Schools and clubs that teach programming need a robot car chassis that pupils from 12 up build themselves and then drive with their own controller. They use ordinary hand tools and a supervised soldering iron. The robot runs indoors on flat, dry floors and table tops, in lessons of an hour, and often drives into walls and stays there.

We make small plastic components and pack teaching kits. Customers change the hole pattern for their boards most years, and such a change must not need a new tool. Our packing bench has little time per kit. Schools already own spare drive units and slot sensors, and these must fit.

| Need | Target or limit |
|---|---|
| Volume | 20,000 kits a year |
| Size ready to run | at most 165 long, 175 wide, 95 mm high |
| Turning on the spot | within a 200 mm circle |
| Mass without cells | at most 400 g |
| Payload on top | 0.4 kg |
| Clear place for a controller | 75 x 55 mm, M3 screws |
| Supply | 3 V, two AA cells (IEC R6, up to 14.5 x 50.5 mm) |
| Free-running speed, fresh cells | at least 0.25 m/s |
| Running time | one lesson hour per pair of cells |
| Stalled wheels | one minute without damage |
| Feed to the controller | 5 V, 0.1 A |
| Distance sensing | steps of 12 mm or finer; sensors 14 mm wide with a 5 mm gap |
| Spare drive units | body 18.8 mm thick and 22.5 mm high; shaft 5.4 mm with flats 3.7 mm apart, about 37 mm over both tips; two M3 cross holes 17.5 mm apart, 20.5 mm from the axle |
| Factory cost | at most 9 euros |
| Bench labour | at most 10 minutes a kit |

# The design

**What the wheels must carry and push**

I allow 0.8 kg for chassis, cells and payload, so 7.9 N on the floor. With the payload at one side edge, one tyre carries about 6 N. Rolling drag at an assumed 3 % is 0.24 N, and starting at 0.5 m/s² takes 0.4 N, so the two tyres need about 0.65 N together. The harder case is the stall against a wall, which heats the motors and loads the gears.

**Turning inside 200 mm**

Four driven wheels would avoid castors. With 65 mm wheels in two rows and 5 mm between them, the corners lie 67.5 by 78.5 mm from the centre and sweep 207 mm. That is too much, and it doubles the drives. Two wheels on the centre line sweep about 170 mm and steer by their speed difference.

A single castor would let the chassis tip when a board sits on the other side of the axle, so I fit one at each end. Four rigid supports would lift the tyres on any uneven floor, so the castors must hang slightly short of it.

**Two decks**

One deck could take the 75 x 55 mm controller in its 93 mm waist, but the cell holder and the driver board would then lie at the ends, on top of the castor screws, with no free place for further boards. So cells and driver go on a lower deck, and a full disc of 140 mm above it carries the controller.

The standoffs are 30 mm long. That puts the upper deck 12.1 mm above the tyres and leaves 12.6 mm above the tallest plug for its leads. The upper deck sits 5 mm aft, which brings the switch lever under its rim.

Both decks are 3 mm acrylic, laser-cut. Moulded decks would be cheaper per piece, but each new hole pattern would need tool work. A 4 N payload at the side rim acts 55 mm outside the posts: 220 N mm over an assumed 60 mm of sheet (90 mm³) gives 2.4 MPa, or about 7 MPa at the edge of a hole, where acrylic breaks at some 70 MPa.

**Speed from a 3 V motor**

A size 130 brushed motor turns at 4,300 rpm on 3 V. Through 48:1 it gives 90 rpm, and on a 65 mm wheel 0.31 m/s. A 50 mm wheel would give 0.24 m/s and miss the target.

Motors in line with the axle would cover the inner shaft ends, where the slot sensors need a disc, and two of them, each 27 mm long with its rear bearing, do not fit in the 51 mm between the gearboxes. So the motor lies fore and aft, and a crown gear turns the drive through 90 degrees. Three spur meshes follow on two pins: 27/9 x 36/9 x 30/15 x 30/15 = 48.

The gears have module 0.5 and alternate between acetal and nylon. At the driver's current limit a wheel gives 0.078 N m, or 2.4 N at the tyre. The last mesh then sees 0.078 / 0.0075 = 10.4 N over 2.2 mm, about 35 MPa at the roots of its 15-tooth pinion. A third of that torque is the continuous rating: 0.77 N per tyre, 1.5 N for both, against the 0.65 N needed.

**The overhung wheel**

The tread centre lies 30.5 mm from the gearbox's middle. With 6 N on the tyre, the outer bearing takes 6 x 39.5 / 18.1 = 13 N. On 5.4 x 1.6 mm that is 1.5 MPa, at 0.025 m/s. Ball bearings would last longer, but four per kit work against the cost limit, so the acetal shaft runs in plain, greased bores of the ABS case. A 2 mm hardened steel spindle joins the two shaft ends; the inner bearing's 7.1 N bends it with 7.1 x 14.6 = 104 N mm, about 130 MPa.

**Hanging the drives**

Each gearbox lies on level pads under the lower deck, between two acrylic T-plates whose heads rest on the deck. Two M3 x 30 screws clamp the stack. The deck lies 0.1 mm above a flat of each upper nut and keeps it from turning. The same screws take the schools' spare units.

**Castors 1 mm off the floor**

A bought castor is 31.1 mm high. With a stock 12 mm spacer under a deck at 44.1 mm, the wheel hangs 1.0 mm clear. A 15 mm spacer would lift the tyres, and a 10 mm one would let the robot rock 3 to 6 degrees. The worst-loaded tyre sinks about 0.4 mm (6 N at an estimated 15 N/mm), and play in journals and sockets takes an estimated 0.4 mm. That leaves 0.2 mm, and the deck's own bending may take all of it, so that bending must be worked out before release, and the tyres' grip under a payload at the side rim is to be tested.

**Making 20,000 kits**

The gears, cases, rims, discs and straps are moulded: small parts, 40,000 of each type a year. Cases, rims and straps get draft, and the output gear's gate is sunk below its thrust face. The tyres are moulded in natural rubber and stripped off their core. The brackets come out of the decks' offcuts. Castors, standoffs, motors, pins, cell holder, plugs and screws are bought.

**Power, stalls and leads**

The driver board limits each motor to 0.58 A. With about 3 ohms in the motor, a stall makes 0.58² x 3 = 1 W of heat, against 3 W without the limit. A step-up converter, drawn with 5 V and still to be set to 5.3 V, feeds the controller through a Schottky diode, which drops about 0.3 V. A self-resetting fuse, a slide switch and a block against reversed cells protect the supply.

The cell leads run back along the left side of the lower deck. The motor leads are tied to the front castor spacers, run under the deck and rise through a 9 mm hole that passes their plugs. The cells have a larger plug that fits no motor socket.

**Building and opening it**

Our bench assembles the gearmotors and the driver board; the pupil does the rest:

1. Solder the motor leads. Fit the board's pillars and the inner brackets.
2. Hold each gearmotor to the deck, add the outer bracket with its lower screw, then the nuts and the upper screw. Push on the discs.
3. Fit the holder, standoffs, spacers and castors, then the driver board, plugs and cable ties.
4. Stretch the tyres over the rims, press on the wheels and screw down the upper deck.

Screws that clamp acrylic take only 0.1 N m. To change cells, four screws release the upper deck: the holder's end wall (15 mm) plus a cell (14.5 mm) leaves only 0.5 mm under it.

**Check against the brief**

- Volume: the chosen processes suit 20,000 a year.
- Size: met. 148 mm long with the front castor swung forward, 157 wide, 82.4 high over the screw heads.
- Turning circle: met, about 170 mm.
- Mass: met by estimate, 320 to 355 g; to be weighed.
- Payload: met for strength, but not at every place on the deck. The rear castor can trail inward to 29 mm behind the axle; 0.4 kg of chassis and cells then balances the payload up to about 58 mm aft, so its centre should stay within 40 mm of the axle's middle, which the buyer has yet to agree to.
- Controller place: met, between screw rows 89.5 mm apart; their 7 mm collars leave 82.5 mm for the 75.
- Supply: met, 3 V from two R6 cells, in bays 14.7 mm wide and 54 mm long with the contacts.
- Speed: not yet shown. The bare motor's speed gives 0.31 m/s; gearbox drag and voltage drop may take 18 % of it before it falls under 0.25. Free-running and loaded speed are to be tested, and a shortfall needs a faster motor.
- Running time: to be tested. About 0.5 A for driving and 0.2 A for a full controller feed make 0.7 Ah in an hour; a fresh alkaline pair holds about 2 Ah, less at this current, and the robot slows as it runs down.
- Stall: to be tested. With both motors stalled and the controller fed, the cells give 1.5 A. The fuse as drawn holds only 1.1 A and might trip and cut off the controller too, so it must give way to one that holds 2 A, a third more than the stall takes. It trips later on a short, which is to be tested too.
- Controller feed: missed as drawn. With the converter at 5 V the series diode leaves about 4.7 V, so it must be set to 5.3 V, which takes 6 % more from the cells for this feed. The 5 V, 0.1 A at the socket is then to be tested, above all on weak cells.
- Sensing: steps met, 204 / 20 = 10.2 mm a slot; mounting missed. The sensors have room under the deck, but I provide no bracket for them, and the driver board does not read them. Before release each disc needs a sensor bracket on the lower deck, worked out from the schools' own sensors and tried with them; it adds parts and cost.
- Spare drive units: met; the holes, body and shaft match. A unit 22.5 mm high without pads hangs 0.35 mm clear of the deck, held by its brackets and screws alone.
- Cost: not costed. Plain bores, offcut brackets and bought castors serve it, but the sum must be worked out from suppliers' prices before release.
- Bench labour: to be tested.

The sensor brackets, the 2 A fuse and the 5.3 V setting, all due before release, are not yet in the model.

Weak spots I accept: a step of about 1.5 mm under a castor unloads the tyres; unladen, the robot rocks 1 to 2 degrees; and the gearbox has no seals. One stays open: acrylic cracks if screws are overtightened, and pupils can't feel 0.1 N m, so the kit needs a screwdriver that slips, at a setting found by trials, as the locking patches on the deck and motor screws add a drag of their own.

design.py (build123d, millimetres) builds the pieces and their assembly, and ends with product, the parts list, where each made piece names the folder of its shop programs. Its other words: bodies: what moves as one, the first standing still; joins: how the copies of a body hold; joints: a tree, each at 0 in the pose drawn; couples: gears, screws, belts and cables; rolls: how it runs on the floor; cables: drawn only; order: each copy with the way it comes from, and how far; show: about six seconds of the product at work; along: threaded on before the wire is fixed; carries: the load of its use; yearly: how many are made in a year; spec: the ratings, loads, sizes and flows of such a product; drives: what moves each axis; tools: tool points with their payload; tolerances: datums, sizes and fits that matter, by piece. Part 1 of 2:

FILE: design.py
"""Round two-deck robot chassis: two geared drive wheels, two swivel castors and a holder for two AA cells.

x runs along the axle, the front (the end with the motors) lies at -y.
"""
from collections import namedtuple
from math import acos, cos, degrees, pi, radians, sin, tan

from build123d import *


DRAFT, PIN_DRAFT = 1, 0.6
UP = (Align.CENTER, Align.CENTER, Align.MIN)
DOWN = (Align.CENTER, Align.CENTER, Align.MAX)
SIDES = (-1, 1)  # left, right

# Screws, nuts and standoffs
M3, M3_PITCH, M3_CLOSE, M3_CLEAR, M3_WIDE = 3, 0.5, 3.2, 3.4, 3.6
NUT_AF, NUT_H = 5.5, 2.4
DECK_SCREW_L, DECK_SCREW_FLANGE = 8, 7
BOARD_SCREW_L = 5
MOTOR_SCREW_L = 30
HOLDER_SCREW_L, SUNK_HEAD_D = 8, 5.5
CASE_SCREW_D, CASE_SCREW_L, CASE_SCREW_HEAD = 1.7, 12, 3.2
HEX_AF, STUD_L, TAPPED_L = 4.7, 6, 7
STANDOFF_L, SPACER_L = 30, 12
PILLAR_L, PILLAR_TAPPED = 6, 4.5  # under the driver board

# Tyre
TYRE_D, TYRE_W = 65, 26
TREAD_DEPTH, TREAD_DROP, TREAD_SHOULDER = 0.9, 0.7, 2
TREAD_COUNT, BLOCK_L, BLOCK_SLANT = 22, 5.4, 3.2
CHEVRON_FROM, CHEVRON_TO, SHOULDER_FROM = 0.3, 5.9, 6.8
TYRE_WALL, TYRE_SIDE_WALL, BEAD_W, BEAD_D = 2, 3, 2.2, 47.4  # the beads snap over the flanges and grip the seat, stretched 2.5 %
TYRE_RIB_W = 2.4  # stands on the rim under the crown and stiffens the tyre to about 15 N/mm

# Rim
RIM_D, SEAT_D, FLANGE_T, LIP_D, BARREL_D, RING_D = 52, 48.6, 1.5, 47.8, 45.4, 42.4
BEAD_RIB_D, BEAD_RIB_W = 50.6, 1.2
SPOKES, SPOKE_TIP_R, SPOKE_TIP_W, VALLEY_R, VALLEY_ROUND = 5, 20, 6.5, 10, 3
STAR_FACE, STAR_BACK, RING_TOP, STAR_WALL = 11.5, 3, 6.5, 1.3
DISH_D, DISH_FLOOR, CAP_D, CAP_FACE = 17.6, 5, 9.6, 9.3
DISH_RIB_T = 1
POST_D, POST_END, POST_CORE = 8, -20, 3.3
RIB_T, RIB_END = 1, -1
WHEEL_X, WHEEL_TURN = 65.5, -60

# Wheels and encoder discs slide on the shaft's flats, which carry the torque. Two crush ribs grip its round sides and spring the hub oval:
# a wheel goes on or off with about 40 N, a disc with 25.
FLATS_PLAY, RIB_ROOM, CRUSH, CRUSH_RIB_W, SOCKET_LEAD_IN = 0.04, 0.2, 0.1, 0.8, 0.5  # the first three on the diameter

# Gearbox: z is the output axis, the case splits on z = 0, the motor lies at -x
CASE_FRONT, CASE_BACK, CASE_W, CASE_T, CASE_CORNER = 11.3, -26.3, 22.5, 18.8, 4
CASE_WALL, CASE_FLOOR = 1.2, 1.3
COLLAR_END, COLLAR_D, COLLAR_FLATS = -38, 22.3, 17.3
MOUNT_X, MOUNT_PITCH, MOUNT_D = -20.5, 17.5, 3.1
SEAT_PAD_X, SEAT_PAD_W, SEAT_PAD_H = 4, 1.5, 0.35  # level pads on which the deck lies, here and at the mounting holes
LUG_END, LUG_W, LUG_T, LUG_HOLE_X, LUG_HOLE_D = 16.8, 5, 2.6, 14, 2.8
HOOK_X, HOOK_L, HOOK_W, HOOK_H = -30.3, 3.4, 5, 1.6
PEG_D, PEG_H = 4, 2
JOURNAL_D, JOURNAL_H, JOURNAL_PLAY = 7.6, 0.6, 0.2
CASE_SCREW_X, CASE_SCREW_Y, CASE_SCREW_SINK, CASE_SCREW_PILOT = -23.3, 5.4, 1.6, 1.3
CHANNEL_W, BOSS_FRONT = 6.4, -18  # between the screw bosses
CORING_X, CORING_Y, CORING_D = -24.2, 8.6, 2  # lightens the rear corners
DOWEL_AT, DOWEL_D, DOWEL_H = 8.8, 1.4, 1.8  # locating pegs
PIN_D, PIN_L, PIN_TOP, SPINDLE_L, SPINDLE_TOP = 2, 18, 8.4, 20, 12
PIN_L_UNDER, SPINDLE_L_BAND = 0.1, 0.05  # both pins stand on the floors of blind holes, so their lengths set the end play
SPINDLE_BORE_BAND = [-0.02, 0.045]  # keeps both shaft ends tight on the spindle
PIN_BOSS_D, LID_BOSS_D, LID_BOSS_H = 4.2, 3.8, 1.1
PIN_PRESS, PIN_PUSH, PIN_PLAY, END_PLAY, BORE_LEAD_IN = 0.06, 0.02, 0.1, 0.1, 0.3
SHAFT_D, SHAFT_FLATS, SHAFT_TIP, SHAFT_HOLE = 5.4, 3.7, 18.4, 1.5
THRUST_D, THRUST_T, SPINDLE_FLOOR = 7.4, 1, 2

# Gear train, 27/9 x 36/9 x 30/15 x 30/15 = 48. The 9-tooth pinions keep their full thickness, and their wheels take all the backlash.
# The crown gear is drawn on its boss, where its teeth push it. With all play taken up each mesh keeps a contact ratio over 1,
# and the third gear stays 0.2 clear of the motor's pinion.
MODULE, PRESSURE_ANGLE, BACKLASH, ROOT_R = 0.5, 20, 0.1, 0.15
FAST_PINION, CROWN_TEETH, SECOND_TEETH, SLOW_PINION, SLOW_TEETH = 9, 27, 36, 15, 30
FAST_SHIFT, SLOW_SHIFT, ADDENDUM, FAST_ADDENDUM, SECOND_ADDENDUM, DEDENDUM = 0.4, 0.2, 0.95, 0.98, 1.05, 1.3  # in modules
CROWN_INNER, CROWN_OUTER, CROWN_WEB = 6.6, 7.7, 1.2
CROWN_BASE, CROWN_ROOT, CROWN_TIP, CROWN_PINION_TOP = -5.1, -3.1, -1.95, 1.2
SECOND_BASE, SECOND_W, THIRD_BASE, THIRD_W, OUTPUT_BASE, OUTPUT_W = -1, 1.8, 3.5, 1.5, 5.5, 2.2
PINION_L, CROWN_HUB_D, CROWN_HUB_TOP = 4, 6, -2
THIRD_HUB_D, THIRD_LAND_D, THIRD_LAND_H = 5.4, 3.5, 0.1
GATE_POCKET_X, GATE_POCKET_D, GATE_POCKET_H = 3, 2.2, 0.6  # sinks the gate's vestige under the output gear's thrust face
THIRD_HUB_END = CROWN_PINION_TOP + END_PLAY
PIN_X = -MODULE * (SLOW_PINION + SLOW_TEETH) / 2
ROOM_Z = CASE_T / 2 - CASE_FLOOR
FLATS_FROM = CASE_T / 2 + JOURNAL_H + 0.2

# Size 130 motor: its shaft points to +z from the front face, its flats face y
MOTOR_X, CAN_D, CAN_FLATS, CAN_L, CAN_WALL = -26.5, 20.1, 15.1, 20, 0.5
MOTOR_L, MOTOR_SHAFT_D, MOTOR_SHAFT_L, NOSE_D, NOSE_H = 25, 2, 9.4, 6.1, 1.6
TAIL_D, TAIL_H, TAIL_FLAT, TAIL_STEP, TAIL_SLIT = 10, 2, 3, 1, 0.5
CAN_TAB_W, CAN_TAB_L, TERMINAL_L, TERMINAL_W, TERMINAL_H = 2.4, 2.5, 9, 2.8, 0.3
TAB_Z, TAB_W, TAB_T, TAB_REACH, TAB_HOLE, TAB_HOLE_L = -21.4, 2, 0.3, 8.4, 1, 2
ROTOR_D, STACK_FROM, STACK_L, MAGNET_BORE, COMMUTATOR_D = 13, -14, 9, 14, 4
STRAP_T, STRAP_GAP, STRAP_BEND, STRAP_TIP = 0.8, 16.9, 2.5, -27.3
STRAP_W, STRAP_EAR_W, STRAP_EAR_X, STRAP_RING_D = 9.4, 11.4, -36, 14.6
WINDOW_L, WINDOW_W, OVERTRAVEL = 4.2, 5.6, 0.2  # the windows run on past the hooks, so that the ears drop behind them
STRAP_BACK = MOTOR_X - MOTOR_L
STRAP_BEAD_X, STRAP_BEAD_D, STRAP_BEAD_W, STRAP_BEAD_H = -37.5, 5, 0.5, 0.2

# Encoder disc: it stops on the shaft's inner tip, 7 clear of the case, so that a slot sensor 14 wide with a gap of 5 can straddle it
DISC_D, DISC_T, DISC_HUB_D, DISC_HUB_L, DISC_LIP = 24, 1.8, 9, 4.5, 0.6
DISC_SLOTS, DISC_SLOT_R, DISC_SLOT_L, DISC_SLOT_W = 20, 9.2, 3.4, 1.3
DISC_Z = -SHAFT_TIP - DISC_LIP

# Castor: the plate's top lies on z = 0, the wheel trails at +y
CASTOR_L, CASTOR_W, CASTOR_T, CASTOR_CORNER, CASTOR_HOLLOW = 38, 32, 1, 4, 1.5
CASTOR_PITCH_X, CASTOR_PITCH_Y = 30, 23.5
CASTOR_TRAIL, CASTOR_WHEEL_D, CASTOR_WHEEL_W = 12, 25, 13
CASTOR_H = 31.1  # 1 short of the floor; with cells and payload the tyres give 0.3 and the play of journals and sockets 0.4, so the tyres still carry the weight
SKIRT_D, SKIRT_END, FORK_GAP, EAR_TOP, EAR_R = 27, -7.5, 14.6, -13.5, 5.6
CASTOR_AXLE_D, AXLE_HEAD_D, AXLE_HEAD_H, AXLE_DIMPLE_D = 4, 9.5, 1.5, 3.5
RACE_R, RACE_Z, BALL_D, BALLS, KING_PIN_D, KING_HEAD_D = 10, -2.8, 3, 18, 5, 8.5
CASTOR_AXLE_Z = CASTOR_WHEEL_D / 2 - CASTOR_H
FRONT_CASTOR_Y = -48.25
REAR_CASTOR_Y = 41.25
SWIVEL_TURNS = (-12, 0)

# Decks and brackets
DECK_D, SHEET, SLOT_PLAY = 140, 3, 0.3
WAIST_W, RECESS_L, HORN_LEAN, HORN_R, RECESS_R = 93, 75, 8, 4, 2
GEARBOX_X = 35
BRACKET_W, BRACKET_HEAD_W, BRACKET_HEAD_H, BRACKET_DROP = 12, 15, 5, 12
CROSS_X, CROSS_L, CROSS_W, CROSS_ARM_L, CROSS_ARM_W = 18, 20, 8, 14.4, 8
WIRE_HOLE_Y, WIRE_HOLE_D = 18, 17
OVAL_X, OVAL_L, OVAL_W = 6.5, 5.5, 3.8
POST_HOLE_X, POST_HOLE_Y, POST_HOLE_D = 34, 41, 4
SENSOR_HOLES = [(43.3, -49.5), (33.5, -55.5), (23.2, -60), (22.4, -53.5), (8.4, -53.2), (43.3, 49.5), (33.5, 55.5), (23.2, 61), (20, 56)]
CENTRE_LINE_HOLES = [(0, 56), (0, 65)]
SPARE_CASTOR_Y = 53.25  # a second place for the rear castor
LEAD_WAY_X, LEAD_WAY_Y, LEAD_WAY_D = 18.7, 19.5, 9  # passes the motor leads with their plugs on
UPPER_Y, CENTRE_HOLE_D, SLOT_W = 5, 20, 3.5
SIDE_SLOT_END, CROSS_SLOT_L = 60, 45
BRIDGE_L = DECK_SCREW_FLANGE + 0.4  # the cross slots are bridged under the screws, which sit in round holes
SIDE_SLOTS = [(-25, 21, 21), (-15, 31, 21), (-0.5, 21, 21), (10, 21, 21), (20, 15, 15)]  # y, then where the left and the right one begin
LAST_SLOT_Y, LAST_SLOT_LEFT, LAST_SLOT_RIGHT, LAST_SLOT_END = 34, 31.5, 19.5, 54
NOSE_SLOTS_Y = (-63, -56.5)
TAIL_SLOT_X, TAIL_SLOT_Y, TAIL_SLOT_L = 16.5, 62.5, 9.5
CORNER_HOLE_Y = -55
CONTROLLER_HOLES = [(-17.5, -20), (-22.5, -17), (-26, 32), (-21, 34.5), (20.5, -20), (26, 27)]

# Holder for two IEC R6 (AA) cells, 14.5 x 50.5
HOLDER_L, HOLDER_W, HOLDER_H, HOLDER_END, HOLDER_FLOOR, HOLDER_ROUND = 57, 32, 15, 1.5, 1.2, 6
CELL_PITCH, CELL_Z, CELL_ROOM, HOLDER_Y = 15.2, 8.5, 14.7, -2.7
NOTCH_L, NOTCH_Z, NOTCH_R, LIP_TOP, LIP_SLIT, DIVIDER_H = 17, 7, 1.5, 14, 1.5, 5
EYELET_D, EYELET_BORE, EYELET_RECESS, LEAD_HOLE_D, LEAD_HOLE_Z = 4, 1.8, 7, 4.4, 3.2
SPRING_L, SPRING_D, SPRING_WIRE, SPRING_TURNS, CONTACT_T = 7, 8, 0.5, 4, 0.4

# Motor driver board, with its switch at the rear rim. The cells have a larger plug than the motors, which fits no other socket.
BOARD_W, BOARD_L, BOARD_T, BOARD_CORNER, BOARD_HOLE_PITCH = 25, 58, 1.6, 2, 24
BOARD_X, BOARD_Y = POST_HOLE_X, 27
BOARD_HOLES = [(0, POST_HOLE_Y - BOARD_Y - BOARD_HOLE_PITCH), (0, POST_HOLE_Y - BOARD_Y)]
Series = namedtuple("Series", "pitch hole pin end width height plug_top")
PH, XH = Series(2, 0.8, 0.5, 1.95, 4.5, 6, 8), Series(2.5, 1, 0.64, 2.45, 5.75, 7, 9.8)  # JST PH and XH connectors
SOCKET_WALL, SOCKET_FLOOR, PLUG_GRIP = 0.6, 1.5, 0.04
SOCKETS = {"left": (PH, 2, (-9.5, -3)), "right": (PH, 2, (-9.5, 7)), "cells": (XH, 2, (-8.8, 15)), "controller": (PH, 6, (9.5, -21))}  # series, poles, place
SWITCH_L, SWITCH_H, SWITCH_DEPTH, SWITCH_BEND, SWITCH_PITCH, SWITCH_HOLE = 12.7, 6.9, 6.5, 2, 4.7, 1.6
LEVER_L, LEVER_W, LEVER_REACH, LEVER_TRAVEL = 4, 3, 5, 4
SWITCH_Y = BOARD_L / 2 - SWITCH_DEPTH - SWITCH_BEND
CELL_LEAD_D = 1.4
MOTOR_LEAD_D, LEAD_PITCH = 1, 1.2
TIE_W, TIE_T, TIE_HEAD, TIE_Z, TIE_TURN = 2.5, 1, 4, 37.2, 30  # each motor's leads are tied to a castor spacer
TIE_LEADS_R = (HEX_AF + MOTOR_LEAD_D) / 2

# Heights above the floor
AXLE_Z = TYRE_D / 2
LOWER_Z = AXLE_Z + CASE_W / 2 + SEAT_PAD_H  # 0.1 above a flat of the upper motor nuts, so the deck keeps them from turning
LOWER_TOP = LOWER_Z + SHEET
UPPER_Z = LOWER_TOP + STANDOFF_L
UPPER_TOP = UPPER_Z + SHEET
CASTOR_Z = LOWER_Z - SPACER_L
BOARD_Z = LOWER_TOP + PILLAR_L
BOARD_TOP = BOARD_Z + BOARD_T

# Places on the lower deck
BRACKET_OFFSET = (CASE_T + SHEET) / 2
FRONT_ROW, REAR_ROW = FRONT_CASTOR_Y + CASTOR_PITCH_Y / 2, REAR_CASTOR_Y + CASTOR_PITCH_Y / 2
STANDOFF_AT = [(side * CASTOR_PITCH_X / 2, y) for y in (FRONT_ROW, REAR_ROW) for side in SIDES]
SCREWED_AT = [(x, y - CASTOR_PITCH_Y) for x, y in STANDOFF_AT]
SPACER_AT = STANDOFF_AT + SCREWED_AT
PILLAR_AT = [(BOARD_X + x, BOARD_Y + y) for x, y in BOARD_HOLES]


def polar(radius, angle):
    return radius * cos(radians(angle)), radius * sin(radians(angle))


def mirrored(points):
    return [(side * x, y) for x, y in points for side in SIDES]


def flatted(diameter, flats):
    """A circle with two flats that face y."""
    with BuildSketch() as section:
        Circle(diameter / 2)
        Rectangle(diameter + 1, flats, mode=Mode.INTERSECT)
    return section.sketch


# ---------------------------------------------------------------- decks and brackets


def make_lower_deck():
    flank = DECK_D / 2 * tan(radians(HORN_LEAN))
    with BuildPart() as deck:
        with BuildSketch() as plan:
            Circle(DECK_D / 2)
            for side in SIDES:  # wheel recesses
                near, far = side * WAIST_W / 2, side * (WAIST_W + DECK_D) / 2
                corners = [(near, -RECESS_L / 2), (far, -RECESS_L / 2 - flank), (far, RECESS_L / 2 + flank), (near, RECESS_L / 2)]
                Polygon(*corners[::side], align=None, mode=Mode.SUBTRACT)
            fillet([v for v in plan.vertices() if WAIST_W / 2 + 1 < abs(v.X) and abs(v.Y) > 1], HORN_R)
            fillet([v for v in plan.vertices() if abs(abs(v.X) - WAIST_W / 2) < 0.01], RECESS_R)
            with Locations(*mirrored([(GEARBOX_X - BRACKET_OFFSET, MOUNT_X), (GEARBOX_X + BRACKET_OFFSET, MOUNT_X)])):
                Rectangle(SHEET + SLOT_PLAY, BRACKET_W + SLOT_PLAY, mode=Mode.SUBTRACT)  # bracket slots and notches
            with Locations(*mirrored([(CROSS_X, 0)])):  # room for the encoder discs; the buyer's slot sensors reach them under the deck, or through here if the holder is moved
                Rectangle(CROSS_W, CROSS_L, mode=Mode.SUBTRACT)
                Rectangle(CROSS_ARM_L, CROSS_ARM_W, mode=Mode.SUBTRACT)
            with Locations(*mirrored([(OVAL_X, 0)])):
                SlotOverall(OVAL_L, OVAL_W, mode=Mode.SUBTRACT)
            with Locations((0, WIRE_HOLE_Y)):
                Circle(WIRE_HOLE_D / 2, mode=Mode.SUBTRACT)
            with Locations(*SPACER_AT):
                Circle(M3_CLEAR / 2, mode=Mode.SUBTRACT)
            with Locations((0, SPARE_CASTOR_Y)):
                with GridLocations(CASTOR_PITCH_X, CASTOR_PITCH_Y, 2, 2):
                    Circle(M3_CLEAR / 2, mode=Mode.SUBTRACT)
            with Locations((LEAD_WAY_X, LEAD_WAY_Y)):
                Circle(LEAD_WAY_D / 2, mode=Mode.SUBTRACT)
            with GridLocations(2 * POST_HOLE_X, 2 * POST_HOLE_Y, 2, 2):
                Circle(M3_WIDE / 2, mode=Mode.SUBTRACT)
            with Locations(*mirrored(SENSOR_HOLES), *CENTRE_LINE_HOLES):
                Circle(M3_CLEAR / 2, mode=Mode.SUBTRACT)
            with Locations(PILLAR_AT[0]):
                Circle(M3_CLEAR / 2, mode=Mode.SUBTRACT)  # for the driver board
        extrude(amount=SHEET)
    return deck.part


def make_upper_deck():
    slots = [(y, side * start, side * SIDE_SLOT_END) for y, *starts in SIDE_SLOTS for side, start in zip(SIDES, starts)]
    slots += [(LAST_SLOT_Y, -LAST_SLOT_LEFT, -LAST_SLOT_END), (LAST_SLOT_Y, LAST_SLOT_RIGHT, LAST_SLOT_END)]
    slot_end = (CROSS_SLOT_L - CASTOR_PITCH_X - BRIDGE_L) / 2
    with BuildPart() as deck:
        with BuildSketch():
            Circle(DECK_D / 2)
            Circle(CENTRE_HOLE_D / 2, mode=Mode.SUBTRACT)
            for y, start, end in slots:
                with Locations(((start + end) / 2, y)):
                    SlotOverall(abs(end - start), SLOT_W, mode=Mode.SUBTRACT)
            with Locations(*[(0, y) for y in NOSE_SLOTS_Y]):
                SlotOverall(CROSS_SLOT_L, SLOT_W, mode=Mode.SUBTRACT)
            with Locations((0, FRONT_ROW - UPPER_Y), (0, REAR_ROW - UPPER_Y)):  # cross slots, with the holes for the standoffs
                SlotOverall(CASTOR_PITCH_X - BRIDGE_L, SLOT_W, mode=Mode.SUBTRACT)
                with GridLocations(CROSS_SLOT_L - slot_end, 0, 2, 1):
                    SlotOverall(slot_end, SLOT_W, mode=Mode.SUBTRACT)
                with GridLocations(CASTOR_PITCH_X, 0, 2, 1):
                    Circle(M3_CLOSE / 2, mode=Mode.SUBTRACT)
            with Locations(*mirrored([(TAIL_SLOT_X, TAIL_SLOT_Y)])):
                SlotOverall(TAIL_SLOT_L, SLOT_W, mode=Mode.SUBTRACT)
            with GridLocations(2 * POST_HOLE_X, 2 * POST_HOLE_Y, 2, 2):
                Circle(M3_WIDE / 2, mode=Mode.SUBTRACT)
            with Locations(*mirrored([(POST_HOLE_X, CORNER_HOLE_Y)])):
                Circle(POST_HOLE_D / 2, mode=Mode.SUBTRACT)
            with Locations(*CONTROLLER_HOLES):
                Circle(M3_CLEAR / 2, mode=Mode.SUBTRACT)
        extrude(amount=SHEET)
    return deck.part


def make_motor_bracket():
    """A T whose head rests on the lower deck; the origin is level with the axle."""
    shoulder = LOWER_TOP - AXLE_Z
    with BuildPart() as bracket:
        with BuildSketch() as outline:
            with Locations((0, -BRACKET_DROP)):
                Rectangle(BRACKET_W, BRACKET_DROP + shoulder, align=UP[1:])
            with Locations((0, shoulder)):
                Rectangle(BRACKET_HEAD_W, BRACKET_HEAD_H, align=UP[1:])
            fillet(outline.vertices().group_by(Axis.Y)[0], 1.5)
            fillet(outline.vertices().group_by(Axis.Y)[-1], 0.5)
            with GridLocations(0, MOUNT_PITCH, 1, 2):
                Circle(M3_CLOSE / 2, mode=Mode.SUBTRACT)
        extrude(amount=SHEET)
    return bracket.part


# ---------------------------------------------------------------- wheel


def tyre_body(inset, side_inset=0):
    """The tyre's ring, solid down to the rim's seat, with the crown so much under the top of the tread."""
    crown, half, bead = TYRE_D / 2 - inset, TYRE_W / 2 - side_inset, BEAD_D / 2
    with BuildPart() as ring:
        with BuildSketch(Plane.XZ) as section:
            with BuildLine():
                ThreePointArc((crown - TREAD_DROP, -half), (crown, 0), (crown - TREAD_DROP, half))
                Polyline((crown - TREAD_DROP, half), (bead, half), (bead, -half), (crown - TREAD_DROP, -half))
            make_face()
            fillet(section.vertices().group_by(Axis.X)[-1], max(TREAD_SHOULDER - side_inset, 0.8))
        revolve(axis=Axis.Z)
    return ring.part


def tyre_hollow():
    """The air room inside the tyre, open to the rim on both sides of the middle rib."""
    between_beads = TYRE_W / 2 - FLANGE_T - BEAD_W
    with BuildPart() as hollow:
        add(tyre_body(TREAD_DEPTH + TYRE_WALL, TYRE_SIDE_WALL))
        Cylinder(RIM_D / 2 + 1.2, TYRE_W, mode=Mode.SUBTRACT)
        Cylinder(RIM_D / 2 + 1.5, 2 * between_beads)
        Cylinder(TYRE_D / 2, TYRE_RIB_W, mode=Mode.SUBTRACT)
        Cylinder(SEAT_D / 2, TYRE_RIB_W)
    return hollow.part


def make_tyre():
    root = TYRE_D / 2 - TREAD_DEPTH - TYRE_WALL + 0.2
    with BuildPart() as row:  # one pitch of the tread: a chevron of two blocks between two shoulder blocks
        with BuildSketch(Plane.YZ.offset(root - 0.8)):
            for way in (-1, 1):
                chevron = [(-BLOCK_SLANT, CHEVRON_TO), (0, CHEVRON_FROM), (BLOCK_L, CHEVRON_FROM), (BLOCK_L - BLOCK_SLANT, CHEVRON_TO)]
                Polygon(*[(y, way * z) for y, z in chevron][::way], align=None)
                with Locations((BLOCK_L / 2 - BLOCK_SLANT - 1, way * (SHOULDER_FROM + TYRE_W / 2) / 2)):
                    Rectangle(BLOCK_L, TYRE_W / 2 - SHOULDER_FROM)
        extrude(amount=4)
        add(tyre_body(0, 0.3), mode=Mode.INTERSECT)
    with BuildPart() as tyre:
        add(tyre_body(TREAD_DEPTH))
        with PolarLocations(0, TREAD_COUNT):
            add(row.part)
        add(tyre_hollow(), mode=Mode.SUBTRACT)
        with Locations((0, 0, TYRE_W / 2), (0, 0, -TYRE_W / 2)):
            Cylinder(RIM_D / 2, 2 * FLANGE_T, mode=Mode.SUBTRACT)  # the rim's flanges lie here
    return tyre.part


def shaft_socket(depth):
    """The room for the TT shaft, 5.4 with flats 3.7 apart, from its floor up to a mouth with a lead-in."""
    with BuildPart() as socket:
        with BuildSketch():
            add(flatted(SHAFT_D + RIB_ROOM, SHAFT_FLATS + FLATS_PLAY))
            Rectangle(2 * SHAFT_D, CRUSH_RIB_W, mode=Mode.SUBTRACT)
            add(flatted(SHAFT_D - CRUSH, SHAFT_FLATS + FLATS_PLAY))
        extrude(amount=depth)
        for height, flare in ((depth - SOCKET_LEAD_IN, 0), (depth, 2 * SOCKET_LEAD_IN)):
            with BuildSketch(Plane.XY.offset(height)):
                add(flatted(SHAFT_D - CRUSH + flare, SHAFT_FLATS - CRUSH + flare))
        loft(ruled=True)
    return socket.part


def spoke_half_width(radius):
    root_x, root_y = polar(VALLEY_R, 180 / SPOKES)
    return root_y + (SPOKE_TIP_W / 2 - root_y) * (radius - root_x) / (SPOKE_TIP_R - root_x)


def make_rim():
    half, seat, barrel, ring = TYRE_W / 2, SEAT_D / 2, BARREL_D / 2, RING_D / 2
    flange = half - FLANGE_T
    rib = flange - BEAD_W - 0.1
    outside = [(seat, rib - BEAD_RIB_W), (BEAD_RIB_D / 2, rib - BEAD_RIB_W + 0.1), (BEAD_RIB_D / 2, rib - 0.1), (seat, rib), (seat, flange), (RIM_D / 2, flange + 0.1), (RIM_D / 2, half)]
    with BuildPart() as star:
        with BuildSketch(Plane.XY.offset(STAR_BACK)) as plan:
            with PolarLocations(0, SPOKES):
                tip = barrel + 0.3
                Polygon((0, 0), polar(VALLEY_R, -180 / SPOKES), (tip, -spoke_half_width(tip)), (tip, spoke_half_width(tip)), polar(VALLEY_R, 180 / SPOKES), align=None)
            fillet([v for v in plan.vertices() if Vector(v).length < VALLEY_R + 1], VALLEY_ROUND)
        extrude(amount=STAR_FACE - STAR_BACK + 1, taper=DRAFT)
        with BuildSketch(Plane.XZ) as dome:  # flat face, dished middle, tips that fall to the barrel
            Polygon((0, STAR_BACK), (seat - 0.5, STAR_BACK), (seat - 0.5, RING_TOP - 1), (ring + 0.6, RING_TOP - 1), (SPOKE_TIP_R, STAR_FACE),
                    (DISH_D / 2, STAR_FACE), (DISH_D / 2 - 1, DISH_FLOOR), (CAP_D / 2 + 0.2, DISH_FLOOR), (CAP_D / 2, CAP_FACE), (0, CAP_FACE), align=None)
            fillet([v for v in dome.vertices() if v.Y > CAP_FACE - 0.1 and v.X > 1], 0.6)
        revolve(axis=Axis.Z, mode=Mode.INTERSECT)
        with BuildSketch(Plane.XY.offset(DISH_FLOOR)):  # a rib across the dish toward each spoke
            with PolarLocations((CAP_D + DISH_D) / 4, SPOKES):
                Rectangle((DISH_D - CAP_D) / 2 + 1, DISH_RIB_T)
        extrude(amount=CAP_FACE - 0.6 - DISH_FLOOR, taper=DRAFT)
        with BuildSketch(Plane.XY.offset(STAR_BACK)):  # the spokes are hollow from behind
            inner, outer = DISH_D / 2 + STAR_WALL, SPOKE_TIP_R - STAR_WALL
            with PolarLocations(0, SPOKES):
                for way in (-1, 1):
                    pocket = [(inner, RIB_T / 2), (outer, RIB_T / 2), (outer, spoke_half_width(outer) - STAR_WALL), (inner, spoke_half_width(inner) - STAR_WALL)]
                    Polygon(*[(x, way * y) for x, y in pocket][::way], align=None)
        extrude(amount=STAR_FACE - STAR_WALL - STAR_BACK, taper=DRAFT, mode=Mode.SUBTRACT)
    with BuildPart() as rim:
        with BuildSketch(Plane.XZ) as section:  # barrel with flanges, bead ribs and a stepped lip
            inside = [(LIP_D / 2 + 0.1, half), (LIP_D / 2, half - 0.8), (barrel + 0.1, half - 1), (barrel, RING_TOP + 0.7), (ring + 0.1, RING_TOP), (ring, STAR_BACK), (barrel, STAR_BACK), (barrel + 0.3, -half)]
            Polygon(*[(r, -z) for r, z in reversed(outside)], *outside, *inside, align=None)
            fillet([v for v in section.vertices() if v.Y > half - 0.01], 0.5)
        revolve(axis=Axis.Z)
        add(star.part)
        with Locations((0, 0, POST_END)):
            Cone(POST_D / 2, CAP_D / 2 - 0.2, STAR_BACK - POST_END, align=UP)
        with BuildSketch(Plane.XY.offset(STAR_BACK)):  # a rib behind each spoke
            with PolarLocations(0, SPOKES):
                with Locations((POST_D / 2 - 0.5, 0)):
                    Rectangle(seat - POST_D / 2, RIB_T, align=(Align.MIN, Align.CENTER))
        extrude(amount=RIB_END - STAR_BACK, taper=DRAFT / 2)
        shaft_end = GEARBOX_X + SHAFT_TIP - WHEEL_X
        with Locations(Location((0, 0, shaft_end), (180, 0, 0))):
            add(shaft_socket(shaft_end - POST_END), mode=Mode.SUBTRACT)
        with Locations((0, 0, shaft_end)):
            Cone(POST_CORE / 2, POST_CORE / 2 - 0.3, CAP_FACE - 2 - shaft_end, align=UP, mode=Mode.SUBTRACT)
    return rim.part


def make_encoder_disc():
    with BuildPart() as disc:
        with BuildSketch():
            Circle(DISC_D / 2)
            with PolarLocations(DISC_SLOT_R, DISC_SLOTS):
                Rectangle(DISC_SLOT_L, DISC_SLOT_W, mode=Mode.SUBTRACT)
        extrude(amount=DISC_T)
        Cone(DISC_HUB_D / 2, DISC_HUB_D / 2 - 0.2, DISC_HUB_L, align=UP)
        with Locations((0, 0, DISC_LIP)):
            add(shaft_socket(DISC_HUB_L - DISC_LIP), mode=Mode.SUBTRACT)
        with BuildSketch():  # leaves a lip that stops on the shaft's tip
            add(flatted(SHAFT_D - 1.4, SHAFT_FLATS - 0.4))
        extrude(amount=DISC_LIP, mode=Mode.SUBTRACT)
    return disc.part


# ---------------------------------------------------------------- gearbox case and strap


def case_room():
    """What is hollow in either half of the case: the gear room, the motor's cradle and the passage between them."""
    back, half = CASE_BACK + CASE_WALL, CASE_W / 2 - CASE_WALL
    front = CASE_FRONT - CASE_WALL
    with BuildPart() as cradle:
        with BuildSketch(Plane.YZ.offset(MOTOR_X + 1)):
            add(flatted(CAN_D + 0.2, CAN_FLATS + 0.2))
        extrude(amount=COLLAR_END)
        with BuildSketch():
            with Locations((MOTOR_X + CAN_FLATS / 2 * tan(radians(DRAFT)), 0)):
                Rectangle(-COLLAR_END, 2 * CASE_W, align=(Align.MAX, Align.CENTER))
        extrude(amount=CASE_T, taper=DRAFT, mode=Mode.INTERSECT)
    with BuildPart() as room:
        with BuildSketch() as plan:
            with Locations(((front + back) / 2, 0)):
                RectangleRounded(front - back, 2 * half, CASE_WALL)
            with Locations((DOWEL_AT, DOWEL_AT), (DOWEL_AT, -DOWEL_AT)):
                Circle(DOWEL_D / 2 + 1.1, mode=Mode.SUBTRACT)
            for way in (-1, 1):  # bosses for the case screws and the mounting holes
                with Locations((BOSS_FRONT - half, way * (CHANNEL_W / 2 + half))):
                    RectangleRounded(2 * half, 2 * half, CASE_CORNER, mode=Mode.SUBTRACT)
            fillet([v for v in plan.vertices() if abs(abs(v.Y) - half) < 0.01 or abs(v.X - front) < 0.01 or abs(v.X - back) < 0.01], 0.5)
        extrude(amount=ROOM_Z)
        draft([face for face in room.faces() if abs(face.normal_at().Z) < 0.5], Plane.XY, DRAFT)
        add(cradle.part)
        with BuildSketch(Plane.YZ.offset(MOTOR_X - 1)):  # centres the motor's nose
            Circle(NOSE_D / 2 + 0.05)
            Rectangle(2 * NOSE_D, NOSE_D, align=UP[1:], mode=Mode.INTERSECT)
        extrude(amount=CASE_WALL + 2.2)
    return room.part


def cored_hole(diameter, depth):
    """A hole that widens along +z by the draft of its core pin."""
    with BuildPart() as hole:
        Cone(diameter / 2, diameter / 2 + depth * tan(radians(PIN_DRAFT)), depth, align=UP)
    return hole.part


def case_half():
    """The shell that both halves share, open toward -z."""
    with BuildPart() as collar:
        with BuildSketch(Plane.YZ.offset(CASE_BACK + 1)):
            add(flatted(COLLAR_D, COLLAR_FLATS))
        extrude(amount=COLLAR_END - CASE_BACK - 1)
        with BuildSketch():
            Rectangle(-2 * COLLAR_END, 2 * CASE_W)
        extrude(amount=CASE_T, taper=DRAFT, mode=Mode.INTERSECT)
    with BuildPart() as hook:  # for the strap, with a lead-in toward the motor
        with BuildSketch(Plane.XZ.offset(-HOOK_W / 2)) as side_view:
            base = COLLAR_FLATS / 2
            Polygon((HOOK_X - HOOK_L, base), (HOOK_X, base), (HOOK_X, base + HOOK_H), (HOOK_X - HOOK_L / 2, base + HOOK_H), align=None)
            fillet(side_view.vertices().group_by(Axis.Y)[-1].sort_by(Axis.X)[0], 2)
        extrude(amount=HOOK_W)
    with BuildPart() as case:
        with BuildSketch() as plan:
            with Locations(((CASE_FRONT + CASE_BACK) / 2, 0)):
                Rectangle(CASE_FRONT - CASE_BACK, CASE_W)
            fillet(plan.vertices().group_by(Axis.X)[-1], CASE_CORNER)
        extrude(amount=CASE_T / 2, taper=DRAFT)
        fillet(case.faces().sort_by(Axis.Z)[-1].edges(), 0.5)
        add([collar.part, hook.part])
        with Locations((MOUNT_X, 0, 0), (SEAT_PAD_X, 0, 0)):
            Box(SEAT_PAD_W, CASE_W + 2 * SEAT_PAD_H, CASE_T / 2 - 0.6, align=UP)
        with Locations((0, 0, CASE_T / 2)):
            Cone(JOURNAL_D / 2 + 0.2, JOURNAL_D / 2, JOURNAL_H, align=UP)
        add(case_room(), mode=Mode.SUBTRACT)
        Cylinder((SHAFT_D + JOURNAL_PLAY) / 2, CASE_T, align=UP, mode=Mode.SUBTRACT)  # plain bearing
        with Locations((0, 0, ROOM_Z)):
            Cone((SHAFT_D + JOURNAL_PLAY) / 2 + BORE_LEAD_IN, (SHAFT_D + JOURNAL_PLAY) / 2, BORE_LEAD_IN, align=UP, mode=Mode.SUBTRACT)
        with Locations((MOUNT_X, MOUNT_PITCH / 2), (MOUNT_X, -MOUNT_PITCH / 2)):
            add(cored_hole(MOUNT_D, CASE_T / 2), mode=Mode.SUBTRACT)
        with Locations(*[Location((CORING_X, way * CORING_Y, ROOM_Z), (180, 0, 0)) for way in (-1, 1)]):
            add(cored_hole(CORING_D, ROOM_Z), mode=Mode.SUBTRACT)
    return case.part


def make_inner_case():
    """The half that holds the gear pin; it is fitted turned over."""
    boss_top = -CROWN_BASE
    pilot_depth = CASE_SCREW_L - CASE_T / 2 + CASE_SCREW_SINK + 1
    with BuildPart() as case:
        add(case_half())
        with BuildSketch():  # end lug
            with Locations((CASE_FRONT - CASE_WALL / 2, 0)):
                Rectangle(LUG_END - CASE_FRONT + CASE_WALL / 2, LUG_W, align=(Align.MIN, Align.CENTER))
            with Locations((LUG_HOLE_X, 0)):
                Circle(LUG_HOLE_D / 2, mode=Mode.SUBTRACT)
        extrude(amount=LUG_T)
        with Locations((PIN_X, 0, CASE_T / 2)):
            Cylinder(PEG_D / 2, PEG_H, align=UP)
        chamfer(case.faces().sort_by(Axis.Z)[-1].edges(), 0.3)
        with Locations((PIN_X, 0, boss_top)):
            Cone(PIN_BOSS_D / 2, PIN_BOSS_D / 2 + 0.1, ROOM_Z - boss_top, align=UP)
            Cylinder((PIN_D - PIN_PUSH) / 2, PIN_L - PIN_TOP - boss_top, align=UP, mode=Mode.SUBTRACT)
            Cone(PIN_D / 2 + 0.25, PIN_D / 2 - 0.05, 0.3, align=UP, mode=Mode.SUBTRACT)
        with Locations((DOWEL_AT, DOWEL_AT), (DOWEL_AT, -DOWEL_AT)):
            Cylinder(DOWEL_D / 2, DOWEL_H, align=DOWN)
        chamfer(case.edges().group_by(Axis.Z)[0], 0.3)
        with Locations(*[Location((CASE_SCREW_X, way * CASE_SCREW_Y, pilot_depth), (180, 0, 0)) for way in (-1, 1)]):
            add(cored_hole(CASE_SCREW_PILOT, pilot_depth), mode=Mode.SUBTRACT)
    return case.part


def make_outer_case():
    """The lid, on the wheel's side."""
    boss_top = ROOM_Z - LID_BOSS_H
    with BuildPart() as case:
        add(case_half())
        with Locations((PIN_X, 0, boss_top)):
            Cylinder(LID_BOSS_D / 2, LID_BOSS_H, align=UP)
            Cylinder(PIN_D / 2 + 0.02, PIN_TOP + END_PLAY - boss_top, align=UP, mode=Mode.SUBTRACT)
            Cone(PIN_D / 2 + 0.3, PIN_D / 2, 0.3, align=UP, mode=Mode.SUBTRACT)
        with Locations((DOWEL_AT, DOWEL_AT), (DOWEL_AT, -DOWEL_AT)):
            Cylinder(DOWEL_D / 2 + 0.05, DOWEL_H + 0.4, align=UP, mode=Mode.SUBTRACT)
        with Locations((CASE_SCREW_X, CASE_SCREW_Y), (CASE_SCREW_X, -CASE_SCREW_Y)):
            add(cored_hole(CASE_SCREW_D + 0.15, CASE_T / 2), mode=Mode.SUBTRACT)
            with Locations((0, 0, CASE_T / 2)):
                Cylinder(CASE_SCREW_HEAD / 2 + 0.15, CASE_SCREW_SINK, align=DOWN, mode=Mode.SUBTRACT)
    return case.part


def strap_bow(grow):
    """The strap's U seen across the motor: its inside, or with grow its outside. The legs open by the draft."""
    back = STRAP_BACK - grow
    near = STRAP_GAP / 2 + grow
    far = near + (STRAP_TIP - back) * tan(radians(DRAFT))
    with BuildSketch() as bow:
        Polygon((back, -near), (STRAP_TIP, -far), (STRAP_TIP, far), (back, near), align=None)
        fillet(bow.vertices().group_by(Axis.X)[0], STRAP_BEND + grow)
    return bow.sketch


def make_motor_strap():
    edge = [(STRAP_BACK - 1, STRAP_W / 2), (STRAP_EAR_X - 2, STRAP_W / 2 + 0.3), (STRAP_EAR_X, STRAP_EAR_W / 2), (STRAP_TIP, STRAP_EAR_W / 2 + 0.2)]
    with BuildPart() as strap:
        with BuildSketch(Plane.XZ):
            add(strap_bow(STRAP_T))
            add(strap_bow(0), mode=Mode.SUBTRACT)
        extrude(amount=STRAP_EAR_W, both=True)
        with BuildSketch() as side_view:
            Polygon(*[(x, -y) for x, y in edge], *reversed(edge), align=None)
            fillet(side_view.vertices().group_by(Axis.X)[-1], 1)
        extrude(amount=CASE_T, both=True, mode=Mode.INTERSECT)
        with BuildSketch(Plane.YZ.offset(STRAP_BACK)):  # ring round the motor's rear bearing
            add(flatted(STRAP_RING_D, STRAP_GAP - 2 * STRAP_BEND - 0.2))
        extrude(amount=-STRAP_T)
        with BuildSketch(Plane.YZ.offset(STRAP_BACK)):
            Circle(TAIL_D / 2 + 0.1)
        extrude(amount=-STRAP_T, mode=Mode.SUBTRACT)
        leg = STRAP_GAP / 2 + STRAP_T + (STRAP_BEAD_X - STRAP_BACK) * tan(radians(DRAFT))
        for way in (-1, 1):  # a round bead on each leg
            with BuildSketch(Plane.XY.offset(way * (leg - STRAP_T / 2))):
                with Locations((STRAP_BEAD_X, 0)):
                    Circle(STRAP_BEAD_D / 2)
                    Circle(STRAP_BEAD_D / 2 - STRAP_BEAD_W, mode=Mode.SUBTRACT)
            extrude(amount=way * (STRAP_T / 2 + STRAP_BEAD_H))
        with Locations((HOOK_X + OVERTRAVEL, 0, 0)):  # windows that catch the hooks
            Box(WINDOW_L, WINDOW_W, 2 * CASE_T, align=(Align.MAX, Align.CENTER, Align.CENTER), mode=Mode.SUBTRACT)
    return strap.part


# ---------------------------------------------------------------- gears


def tooth_half_angle(teeth, shift, radius, thinning):
    """Half of an involute tooth's thickness at that radius, in radians; thinning is its share of the backlash."""
    pressure = radians(PRESSURE_ANGLE)
    roll = acos(min(1, MODULE * teeth / 2 * cos(pressure) / radius))
    return (pi / 2 + 2 * shift * tan(pressure) - thinning / MODULE) / teeth + tan(pressure) - pressure - tan(roll) + roll


def spur(teeth, shift, addendum=ADDENDUM, thinning=BACKLASH / 2):
    """The outline of an involute spur gear with rounded roots, with a tooth on +x."""
    pitch = MODULE * teeth / 2
    root, tip = pitch - MODULE * (DEDENDUM - shift), pitch + MODULE * (addendum + shift)
    base = pitch * cos(radians(PRESSURE_ANGLE))
    foot = base if base > root + ROOT_R else root

    def flank(way, radius):
        return polar(radius, way * (180 / teeth - degrees(tooth_half_angle(teeth, shift, radius, thinning))))

    with BuildSketch() as gap:
        with BuildLine():
            for way in (-1, 1):
                ThreePointArc(*[flank(way, radius) for radius in (foot, (foot + tip) / 2, tip + 0.02)])
                if foot > root:
                    Line(flank(way, root), flank(way, foot))
            Line(flank(-1, root), flank(1, root))
            Polyline(flank(-1, tip + 0.02), (tip + MODULE, 0), flank(1, tip + 0.02))
        make_face()
        fillet(gap.vertices().group_by(Axis.X)[0], ROOT_R)
    with BuildSketch() as outline:
        Circle(tip)
        with PolarLocations(0, teeth, 180 / teeth):
            add(gap.sketch, mode=Mode.SUBTRACT)
    return outline.sketch


def fast_pinion():
    return spur(FAST_PINION, FAST_SHIFT, FAST_ADDENDUM, thinning=0)


def pin_bore(diameter, mouth, depth):
    """A bore along z from its mouth, with a lead-in."""
    with BuildPart() as bore:
        with BuildSketch(Plane.XZ):
            section = [(0, 0), ((diameter + BORE_LEAD_IN) / 2, 0), (diameter / 2, BORE_LEAD_IN), (diameter / 2, depth), (0, depth)]
            Polygon(*[(r, mouth + z) for r, z in section], align=None)
        revolve(axis=Axis.Z)
    return bore.part


def make_motor_pinion():
    with BuildPart() as pinion:
        with BuildSketch():
            add(fast_pinion())
        extrude(amount=PINION_L)
        add(pin_bore(MOTOR_SHAFT_D - PIN_PRESS, 0, PINION_L), mode=Mode.SUBTRACT)
    return pinion.part


def crown_tooth_section(radius):
    """The rack tooth that rolls with the motor's pinion at that radius of the crown."""
    rolling = radius * FAST_PINION / CROWN_TEETH
    slope = tan(acos(MODULE * FAST_PINION / 2 * cos(radians(PRESSURE_ANGLE)) / rolling))
    half = rolling * (pi / FAST_PINION - tooth_half_angle(FAST_PINION, FAST_SHIFT, rolling, 0)) - BACKLASH / 2
    root, tip = half - (CROWN_ROOT + rolling) * slope, half - (CROWN_TIP + rolling) * slope
    return [(-root, CROWN_ROOT), (root, CROWN_ROOT), (tip, CROWN_TIP), (-tip, CROWN_TIP)]


def make_crown_gear():
    with BuildPart() as tooth:
        for radius in (CROWN_INNER, CROWN_OUTER):
            with BuildSketch(Plane.YZ.offset(radius)):
                Polygon(*crown_tooth_section(radius), align=None)
        loft(ruled=True)
    with BuildPart() as gear:
        with Locations((0, 0, CROWN_BASE)):
            Cylinder(CROWN_OUTER + 0.1, CROWN_ROOT - CROWN_BASE, align=UP)
        with Locations((0, 0, CROWN_BASE + CROWN_WEB)):
            Cylinder(CROWN_INNER - 0.1, CROWN_WEB, align=UP, mode=Mode.SUBTRACT)
        with PolarLocations(0, CROWN_TEETH):
            add(tooth.part)
        with Locations((0, 0, CROWN_BASE)):
            Cylinder(CROWN_HUB_D / 2, CROWN_HUB_TOP - CROWN_BASE, align=UP)
        with BuildSketch(Plane.XY.offset(CROWN_HUB_TOP)):
            add(fast_pinion())
        extrude(amount=CROWN_PINION_TOP - CROWN_HUB_TOP)
        add(pin_bore(PIN_D + PIN_PLAY, CROWN_BASE, CASE_T), mode=Mode.SUBTRACT)
    return gear.part


def compound_gear(wheel, base, width, top):
    """A wheel of that outline with a slow pinion on it."""
    with BuildPart() as gear:
        with BuildSketch(Plane.XY.offset(base)):
            add(wheel)
        extrude(amount=width)
        with BuildSketch(Plane.XY.offset(base + width)):
            add(spur(SLOW_PINION, SLOW_SHIFT))
        extrude(amount=top - base - width)
    return gear.part


def make_second_gear():
    wheel = spur(SECOND_TEETH, -FAST_SHIFT, SECOND_ADDENDUM, thinning=BACKLASH)
    with BuildPart() as gear:
        add(compound_gear(wheel, SECOND_BASE, SECOND_W, OUTPUT_BASE - END_PLAY))
        add(pin_bore(PIN_D + PIN_PLAY, SECOND_BASE, CASE_T), mode=Mode.SUBTRACT)
    return gear.part


def make_third_gear():
    with BuildPart() as gear:
        add(compound_gear(spur(SLOW_TEETH, -SLOW_SHIFT), THIRD_BASE, THIRD_W, OUTPUT_BASE + OUTPUT_W))
        with Locations((0, 0, THIRD_BASE)):  # the hub lengthens the bearing, and its land holds the wheel off the motor's pinion
            Cylinder(THIRD_HUB_D / 2, THIRD_BASE - THIRD_HUB_END - THIRD_LAND_H, align=DOWN)
            Cylinder(THIRD_LAND_D / 2, THIRD_BASE - THIRD_HUB_END, align=DOWN)
        with Locations((0, 0, ROOM_Z - LID_BOSS_H - END_PLAY)):  # takes the lid's boss
            Cylinder(LID_BOSS_D / 2 + 0.25, LID_BOSS_H, align=UP, mode=Mode.SUBTRACT)
        add(pin_bore(PIN_D + PIN_PLAY, THIRD_HUB_END, CASE_T), mode=Mode.SUBTRACT)
    return gear.part


def shaft_end(base, spindle_end):
    """The TT output shaft, 5.4 with flats 3.7 apart, from base out to its tip, with the collar that bears inside the case.
    It is cored from the tip down to a floor, which takes the spindle's thrust when a wheel is pushed on."""
    with BuildPart() as shaft:
        with BuildSketch(Plane.XY.offset(FLATS_FROM)):
            add(flatted(SHAFT_D, SHAFT_FLATS))
        extrude(amount=SHAFT_TIP - FLATS_FROM)
        chamfer(shaft.faces().sort_by(Axis.Z)[-1].edges(), 0.3)
        with Locations((0, 0, base)):
            Cylinder(SHAFT_D / 2, FLATS_FROM - base, align=UP)
        with Locations((0, 0, ROOM_Z - END_PLAY)):
            Cylinder(THRUST_D / 2, THRUST_T, align=DOWN)
        with Locations((0, 0, spindle_end + SPINDLE_FLOOR)):
            add(cored_hole(SHAFT_HOLE, SHAFT_TIP - spindle_end - SPINDLE_FLOOR), mode=Mode.SUBTRACT)
    return shaft.part


def make_output_gear():
    with BuildPart() as gear:
        with BuildSketch(Plane.XY.offset(OUTPUT_BASE)):
            add(spur(SLOW_TEETH, -SLOW_SHIFT))
        extrude(amount=OUTPUT_W)
        add(shaft_end(OUTPUT_BASE + OUTPUT_W, SPINDLE_TOP))
        add(pin_bore(PIN_D - PIN_PRESS, OUTPUT_BASE, SPINDLE_TOP - OUTPUT_BASE), mode=Mode.SUBTRACT)
        with Locations((GATE_POCKET_X, 0, OUTPUT_BASE)):
            Cone(GATE_POCKET_D / 2, GATE_POCKET_D / 2 - 0.2, GATE_POCKET_H, align=UP, mode=Mode.SUBTRACT)
    return gear.part


def make_stub_shaft():
    """The inner end of the output shaft; it is fitted turned over."""
    base = END_PLAY - SECOND_BASE
    with BuildPart() as stub:
        add(shaft_end(base, SPINDLE_L - SPINDLE_TOP))
        add(pin_bore(PIN_D - PIN_PRESS, base, SPINDLE_L - SPINDLE_TOP - base), mode=Mode.SUBTRACT)
    return stub.part


def make_pin(length):
    with BuildPart() as pin:
        Cylinder(PIN_D / 2, length, align=UP)
        chamfer(pin.edges().filter_by(GeomType.CIRCLE), 0.2)
    return pin.part


# ---------------------------------------------------------------- motor (bought)


def can_tabs():
    """Two tabs of the can, bent into notches of the end cap."""
    with BuildPart() as tabs:
        with BuildSketch(Plane.XY.offset(-CAN_L)):
            Circle(CAN_D / 2)
            Circle(CAN_D / 2 - CAN_WALL, mode=Mode.SUBTRACT)
            Rectangle(2 * CAN_D, CAN_TAB_W, mode=Mode.INTERSECT)
        extrude(amount=-CAN_TAB_L)
    return tabs.part


def make_motor_can():
    with BuildPart() as can:
        with BuildSketch():
            add(flatted(CAN_D, CAN_FLATS))
        extrude(amount=-CAN_L)
        fillet(can.faces().sort_by(Axis.Z)[-1].edges(), 0.9)
        with BuildSketch(Plane.XY.offset(-CAN_WALL)):
            add(flatted(CAN_D - 2 * CAN_WALL, CAN_FLATS - 2 * CAN_WALL))
        extrude(amount=-CAN_L, mode=Mode.SUBTRACT)
        add(can_tabs())
        Cylinder(NOSE_D / 2, NOSE_H, align=UP)  # holds the front bush
        chamfer(can.faces().sort_by(Axis.Z)[-1].edges(), 0.3)
        Cylinder(MOTOR_SHAFT_D / 2 + 0.03, 4 * NOSE_H, mode=Mode.SUBTRACT)
    return can.part


def make_motor_magnets():
    with BuildPart() as magnets:
        with BuildSketch(Plane.XY.offset(STACK_FROM - 1.5)):
            add(flatted(CAN_D - 2 * CAN_WALL, CAN_FLATS - 3))
            Circle(MAGNET_BORE / 2, mode=Mode.SUBTRACT)
        extrude(amount=STACK_L + 3)
    return magnets.part

def make_motor_brushes():
    """Two solder tabs on the flat side, each with a leaf that lies on the commutator."""
    with BuildPart() as brushes:
        with Locations(((TAB_REACH + COMMUTATOR_D / 2) / 2, CAN_FLATS / 2 - TAB_T / 2, TAB_Z)):
            Box(TAB_REACH - COMMUTATOR_D / 2, TAB_T, TAB_W)
        fillet(brushes.edges().filter_by(Axis.Y).group_by(Axis.X)[-1], TAB_W / 2 - 0.1)
        with BuildSketch(Plane.XZ):
            with Locations((TAB_REACH - (TAB_W - TAB_HOLE + TAB_HOLE_L) / 2, TAB_Z)):
                SlotOverall(TAB_HOLE_L, TAB_HOLE)
        extrude(amount=-CAN_FLATS, mode=Mode.SUBTRACT)
        with Locations((COMMUTATOR_D / 2, CAN_FLATS / 2, TAB_Z)):
            Box(TAB_T / 2, CAN_FLATS / 2 + 1.5, TAB_W, align=(Align.MIN, Align.MAX, Align.CENTER))
        mirror(about=Plane.YZ)
    return brushes.part


def make_motor_end_cap():
    with BuildPart() as cap:
        with BuildSketch(Plane.XY.offset(-CAN_L)):
            add(flatted(CAN_D, CAN_FLATS))
        extrude(amount=CAN_L - MOTOR_L)
        fillet(cap.faces().sort_by(Axis.Z)[0].edges(), 1.8)
        with BuildSketch(Plane.XY.offset(-MOTOR_L)):  # rear bearing, with a flat
            Circle(TAIL_D / 2)
            with Locations((0, TAIL_FLAT)):
                Rectangle(TAIL_D, TAIL_D, align=UP[1:], mode=Mode.SUBTRACT)
        extrude(amount=-TAIL_H)
        chamfer(cap.faces().sort_by(Axis.Z)[0].edges(), 0.4)
        with BuildSketch(Plane.XY.offset(-MOTOR_L)):  # slit step beside the flat
            Circle(TAIL_D / 2)
            Rectangle(TAIL_SLIT, TAIL_D, mode=Mode.SUBTRACT)
        extrude(amount=-TAIL_STEP)
        with Locations((0, CAN_FLATS / 2, TAB_Z)):  # covers the roots of the solder tabs
            Box(TERMINAL_L, 2 * TERMINAL_H, TERMINAL_W)
        add(can_tabs(), mode=Mode.SUBTRACT)
        with BuildSketch(Plane.XY.offset(-CAN_L)):  # brush room
            add(flatted(CAN_D - 3, CAN_FLATS - 3))
        extrude(amount=CAN_L - MOTOR_L + 1.5, mode=Mode.SUBTRACT)
        add(make_motor_brushes(), mode=Mode.SUBTRACT)
        Cylinder(MOTOR_SHAFT_D / 2 + 0.03, 3 * MOTOR_L, mode=Mode.SUBTRACT)
    return cap.part


def make_motor_rotor():
    """Shaft and three-pole lamination stack."""
    with BuildPart() as rotor:
        with Locations((0, 0, MOTOR_SHAFT_L)):
            Cylinder(MOTOR_SHAFT_D / 2, MOTOR_SHAFT_L + MOTOR_L + TAIL_H - 0.2, align=DOWN)
        chamfer(rotor.edges().filter_by(GeomType.CIRCLE), 0.2)
        with BuildSketch(Plane.XY.offset(STACK_FROM)):
            Circle(ROTOR_D / 2)
            Circle(ROTOR_D / 2 - 1, mode=Mode.SUBTRACT)
            with PolarLocations(ROTOR_D / 2, 3, 60):
                Rectangle(4, 1.6, mode=Mode.SUBTRACT)
            with PolarLocations(ROTOR_D / 4, 3):
                Rectangle(ROTOR_D / 2 - 1, 2)
            Circle(COMMUTATOR_D / 2)
        extrude(amount=STACK_L)
    return rotor.part


def make_motor_winding():
    """Three coils and the commutator."""
    with BuildPart() as coil:
        with BuildSketch(Plane.YZ.offset(COMMUTATOR_D / 2 + 0.1)):
            with Locations((0, STACK_FROM + STACK_L / 2)):
                RectangleRounded(5.6, STACK_L + 4, 2.4)
                Rectangle(2, STACK_L, mode=Mode.SUBTRACT)
        extrude(amount=2.5)
    with BuildPart() as winding:
        with PolarLocations(0, 3):
            add(coil.part)
        with BuildSketch(Plane.XY.offset(STACK_FROM - 1)):  # risers to the coils
            Circle(COMMUTATOR_D / 2 + 0.5)
        extrude(amount=-2)
        with Locations((0, 0, STACK_FROM - 3)):
            Cylinder(COMMUTATOR_D / 2 - 0.02, STACK_FROM - 3 - TAB_Z + TAB_W / 2 + 0.5, align=DOWN)
        Cylinder(MOTOR_SHAFT_D / 2, 3 * MOTOR_L, mode=Mode.SUBTRACT)
    return winding.part


# ---------------------------------------------------------------- castor (bought)


def make_castor_plate():
    """Pressed plate with the upper ball groove and the king pin."""
    rim, groove = SKIRT_D / 2 + 1, RACE_Z + BALL_D / 2 + 0.05
    pressing = [(rim, 0), (RACE_R + 2.5, -1.3), (RACE_R, groove + CASTOR_T), (RACE_R - 3.2, -2), (KING_HEAD_D / 2 + 1, -2.3)]
    with BuildPart() as plate:
        with BuildSketch():
            RectangleRounded(CASTOR_L, CASTOR_W, CASTOR_CORNER)
            with Locations(*mirrored([(CASTOR_L / 2 + CASTOR_W - CASTOR_HOLLOW, 0)])):
                Circle(CASTOR_W, mode=Mode.SUBTRACT)
            Circle(rim, mode=Mode.SUBTRACT)
            with GridLocations(CASTOR_PITCH_X, CASTOR_PITCH_Y, 2, 2):
                Circle(M3_WIDE / 2, mode=Mode.SUBTRACT)
        extrude(amount=-CASTOR_T)
        with BuildSketch(Plane.XZ):
            with BuildLine():
                top = Spline(*pressing, tangents=[(-1, -0.3), (-1, 0)])
                under = Spline(*[(r, z - CASTOR_T) for r, z in pressing], tangents=[(-1, -0.3), (-1, 0)])
                Line(top @ 0, under @ 0)
                Polyline(top @ 1, (0, pressing[-1][1]), (0, pressing[-1][1] - CASTOR_T), under @ 1)
            make_face()
        revolve(axis=Axis.Z)
        with BuildSketch(Plane.XZ) as pin:
            head, foot = pressing[-1][1], RACE_Z - BALL_D / 2 - CASTOR_T - 0.15
            Polygon((0, foot - 1), (KING_HEAD_D / 2, foot - 1), (KING_HEAD_D / 2, foot), (KING_PIN_D / 2, foot), (KING_PIN_D / 2, head), (KING_HEAD_D / 2, head), (KING_HEAD_D / 2, head + 1.3), (0, head + 1.3), align=None)
            fillet([v for v in pin.vertices() if v.X > 1 and not foot - 0.5 < v.Y < head + 0.5], 0.8)
        revolve(axis=Axis.Z)
    return plate.part


def make_castor_balls():
    with BuildPart() as balls:
        with Locations((0, 0, RACE_Z)):
            with PolarLocations(RACE_R, BALLS):
                Sphere(BALL_D / 2)
    return balls.part
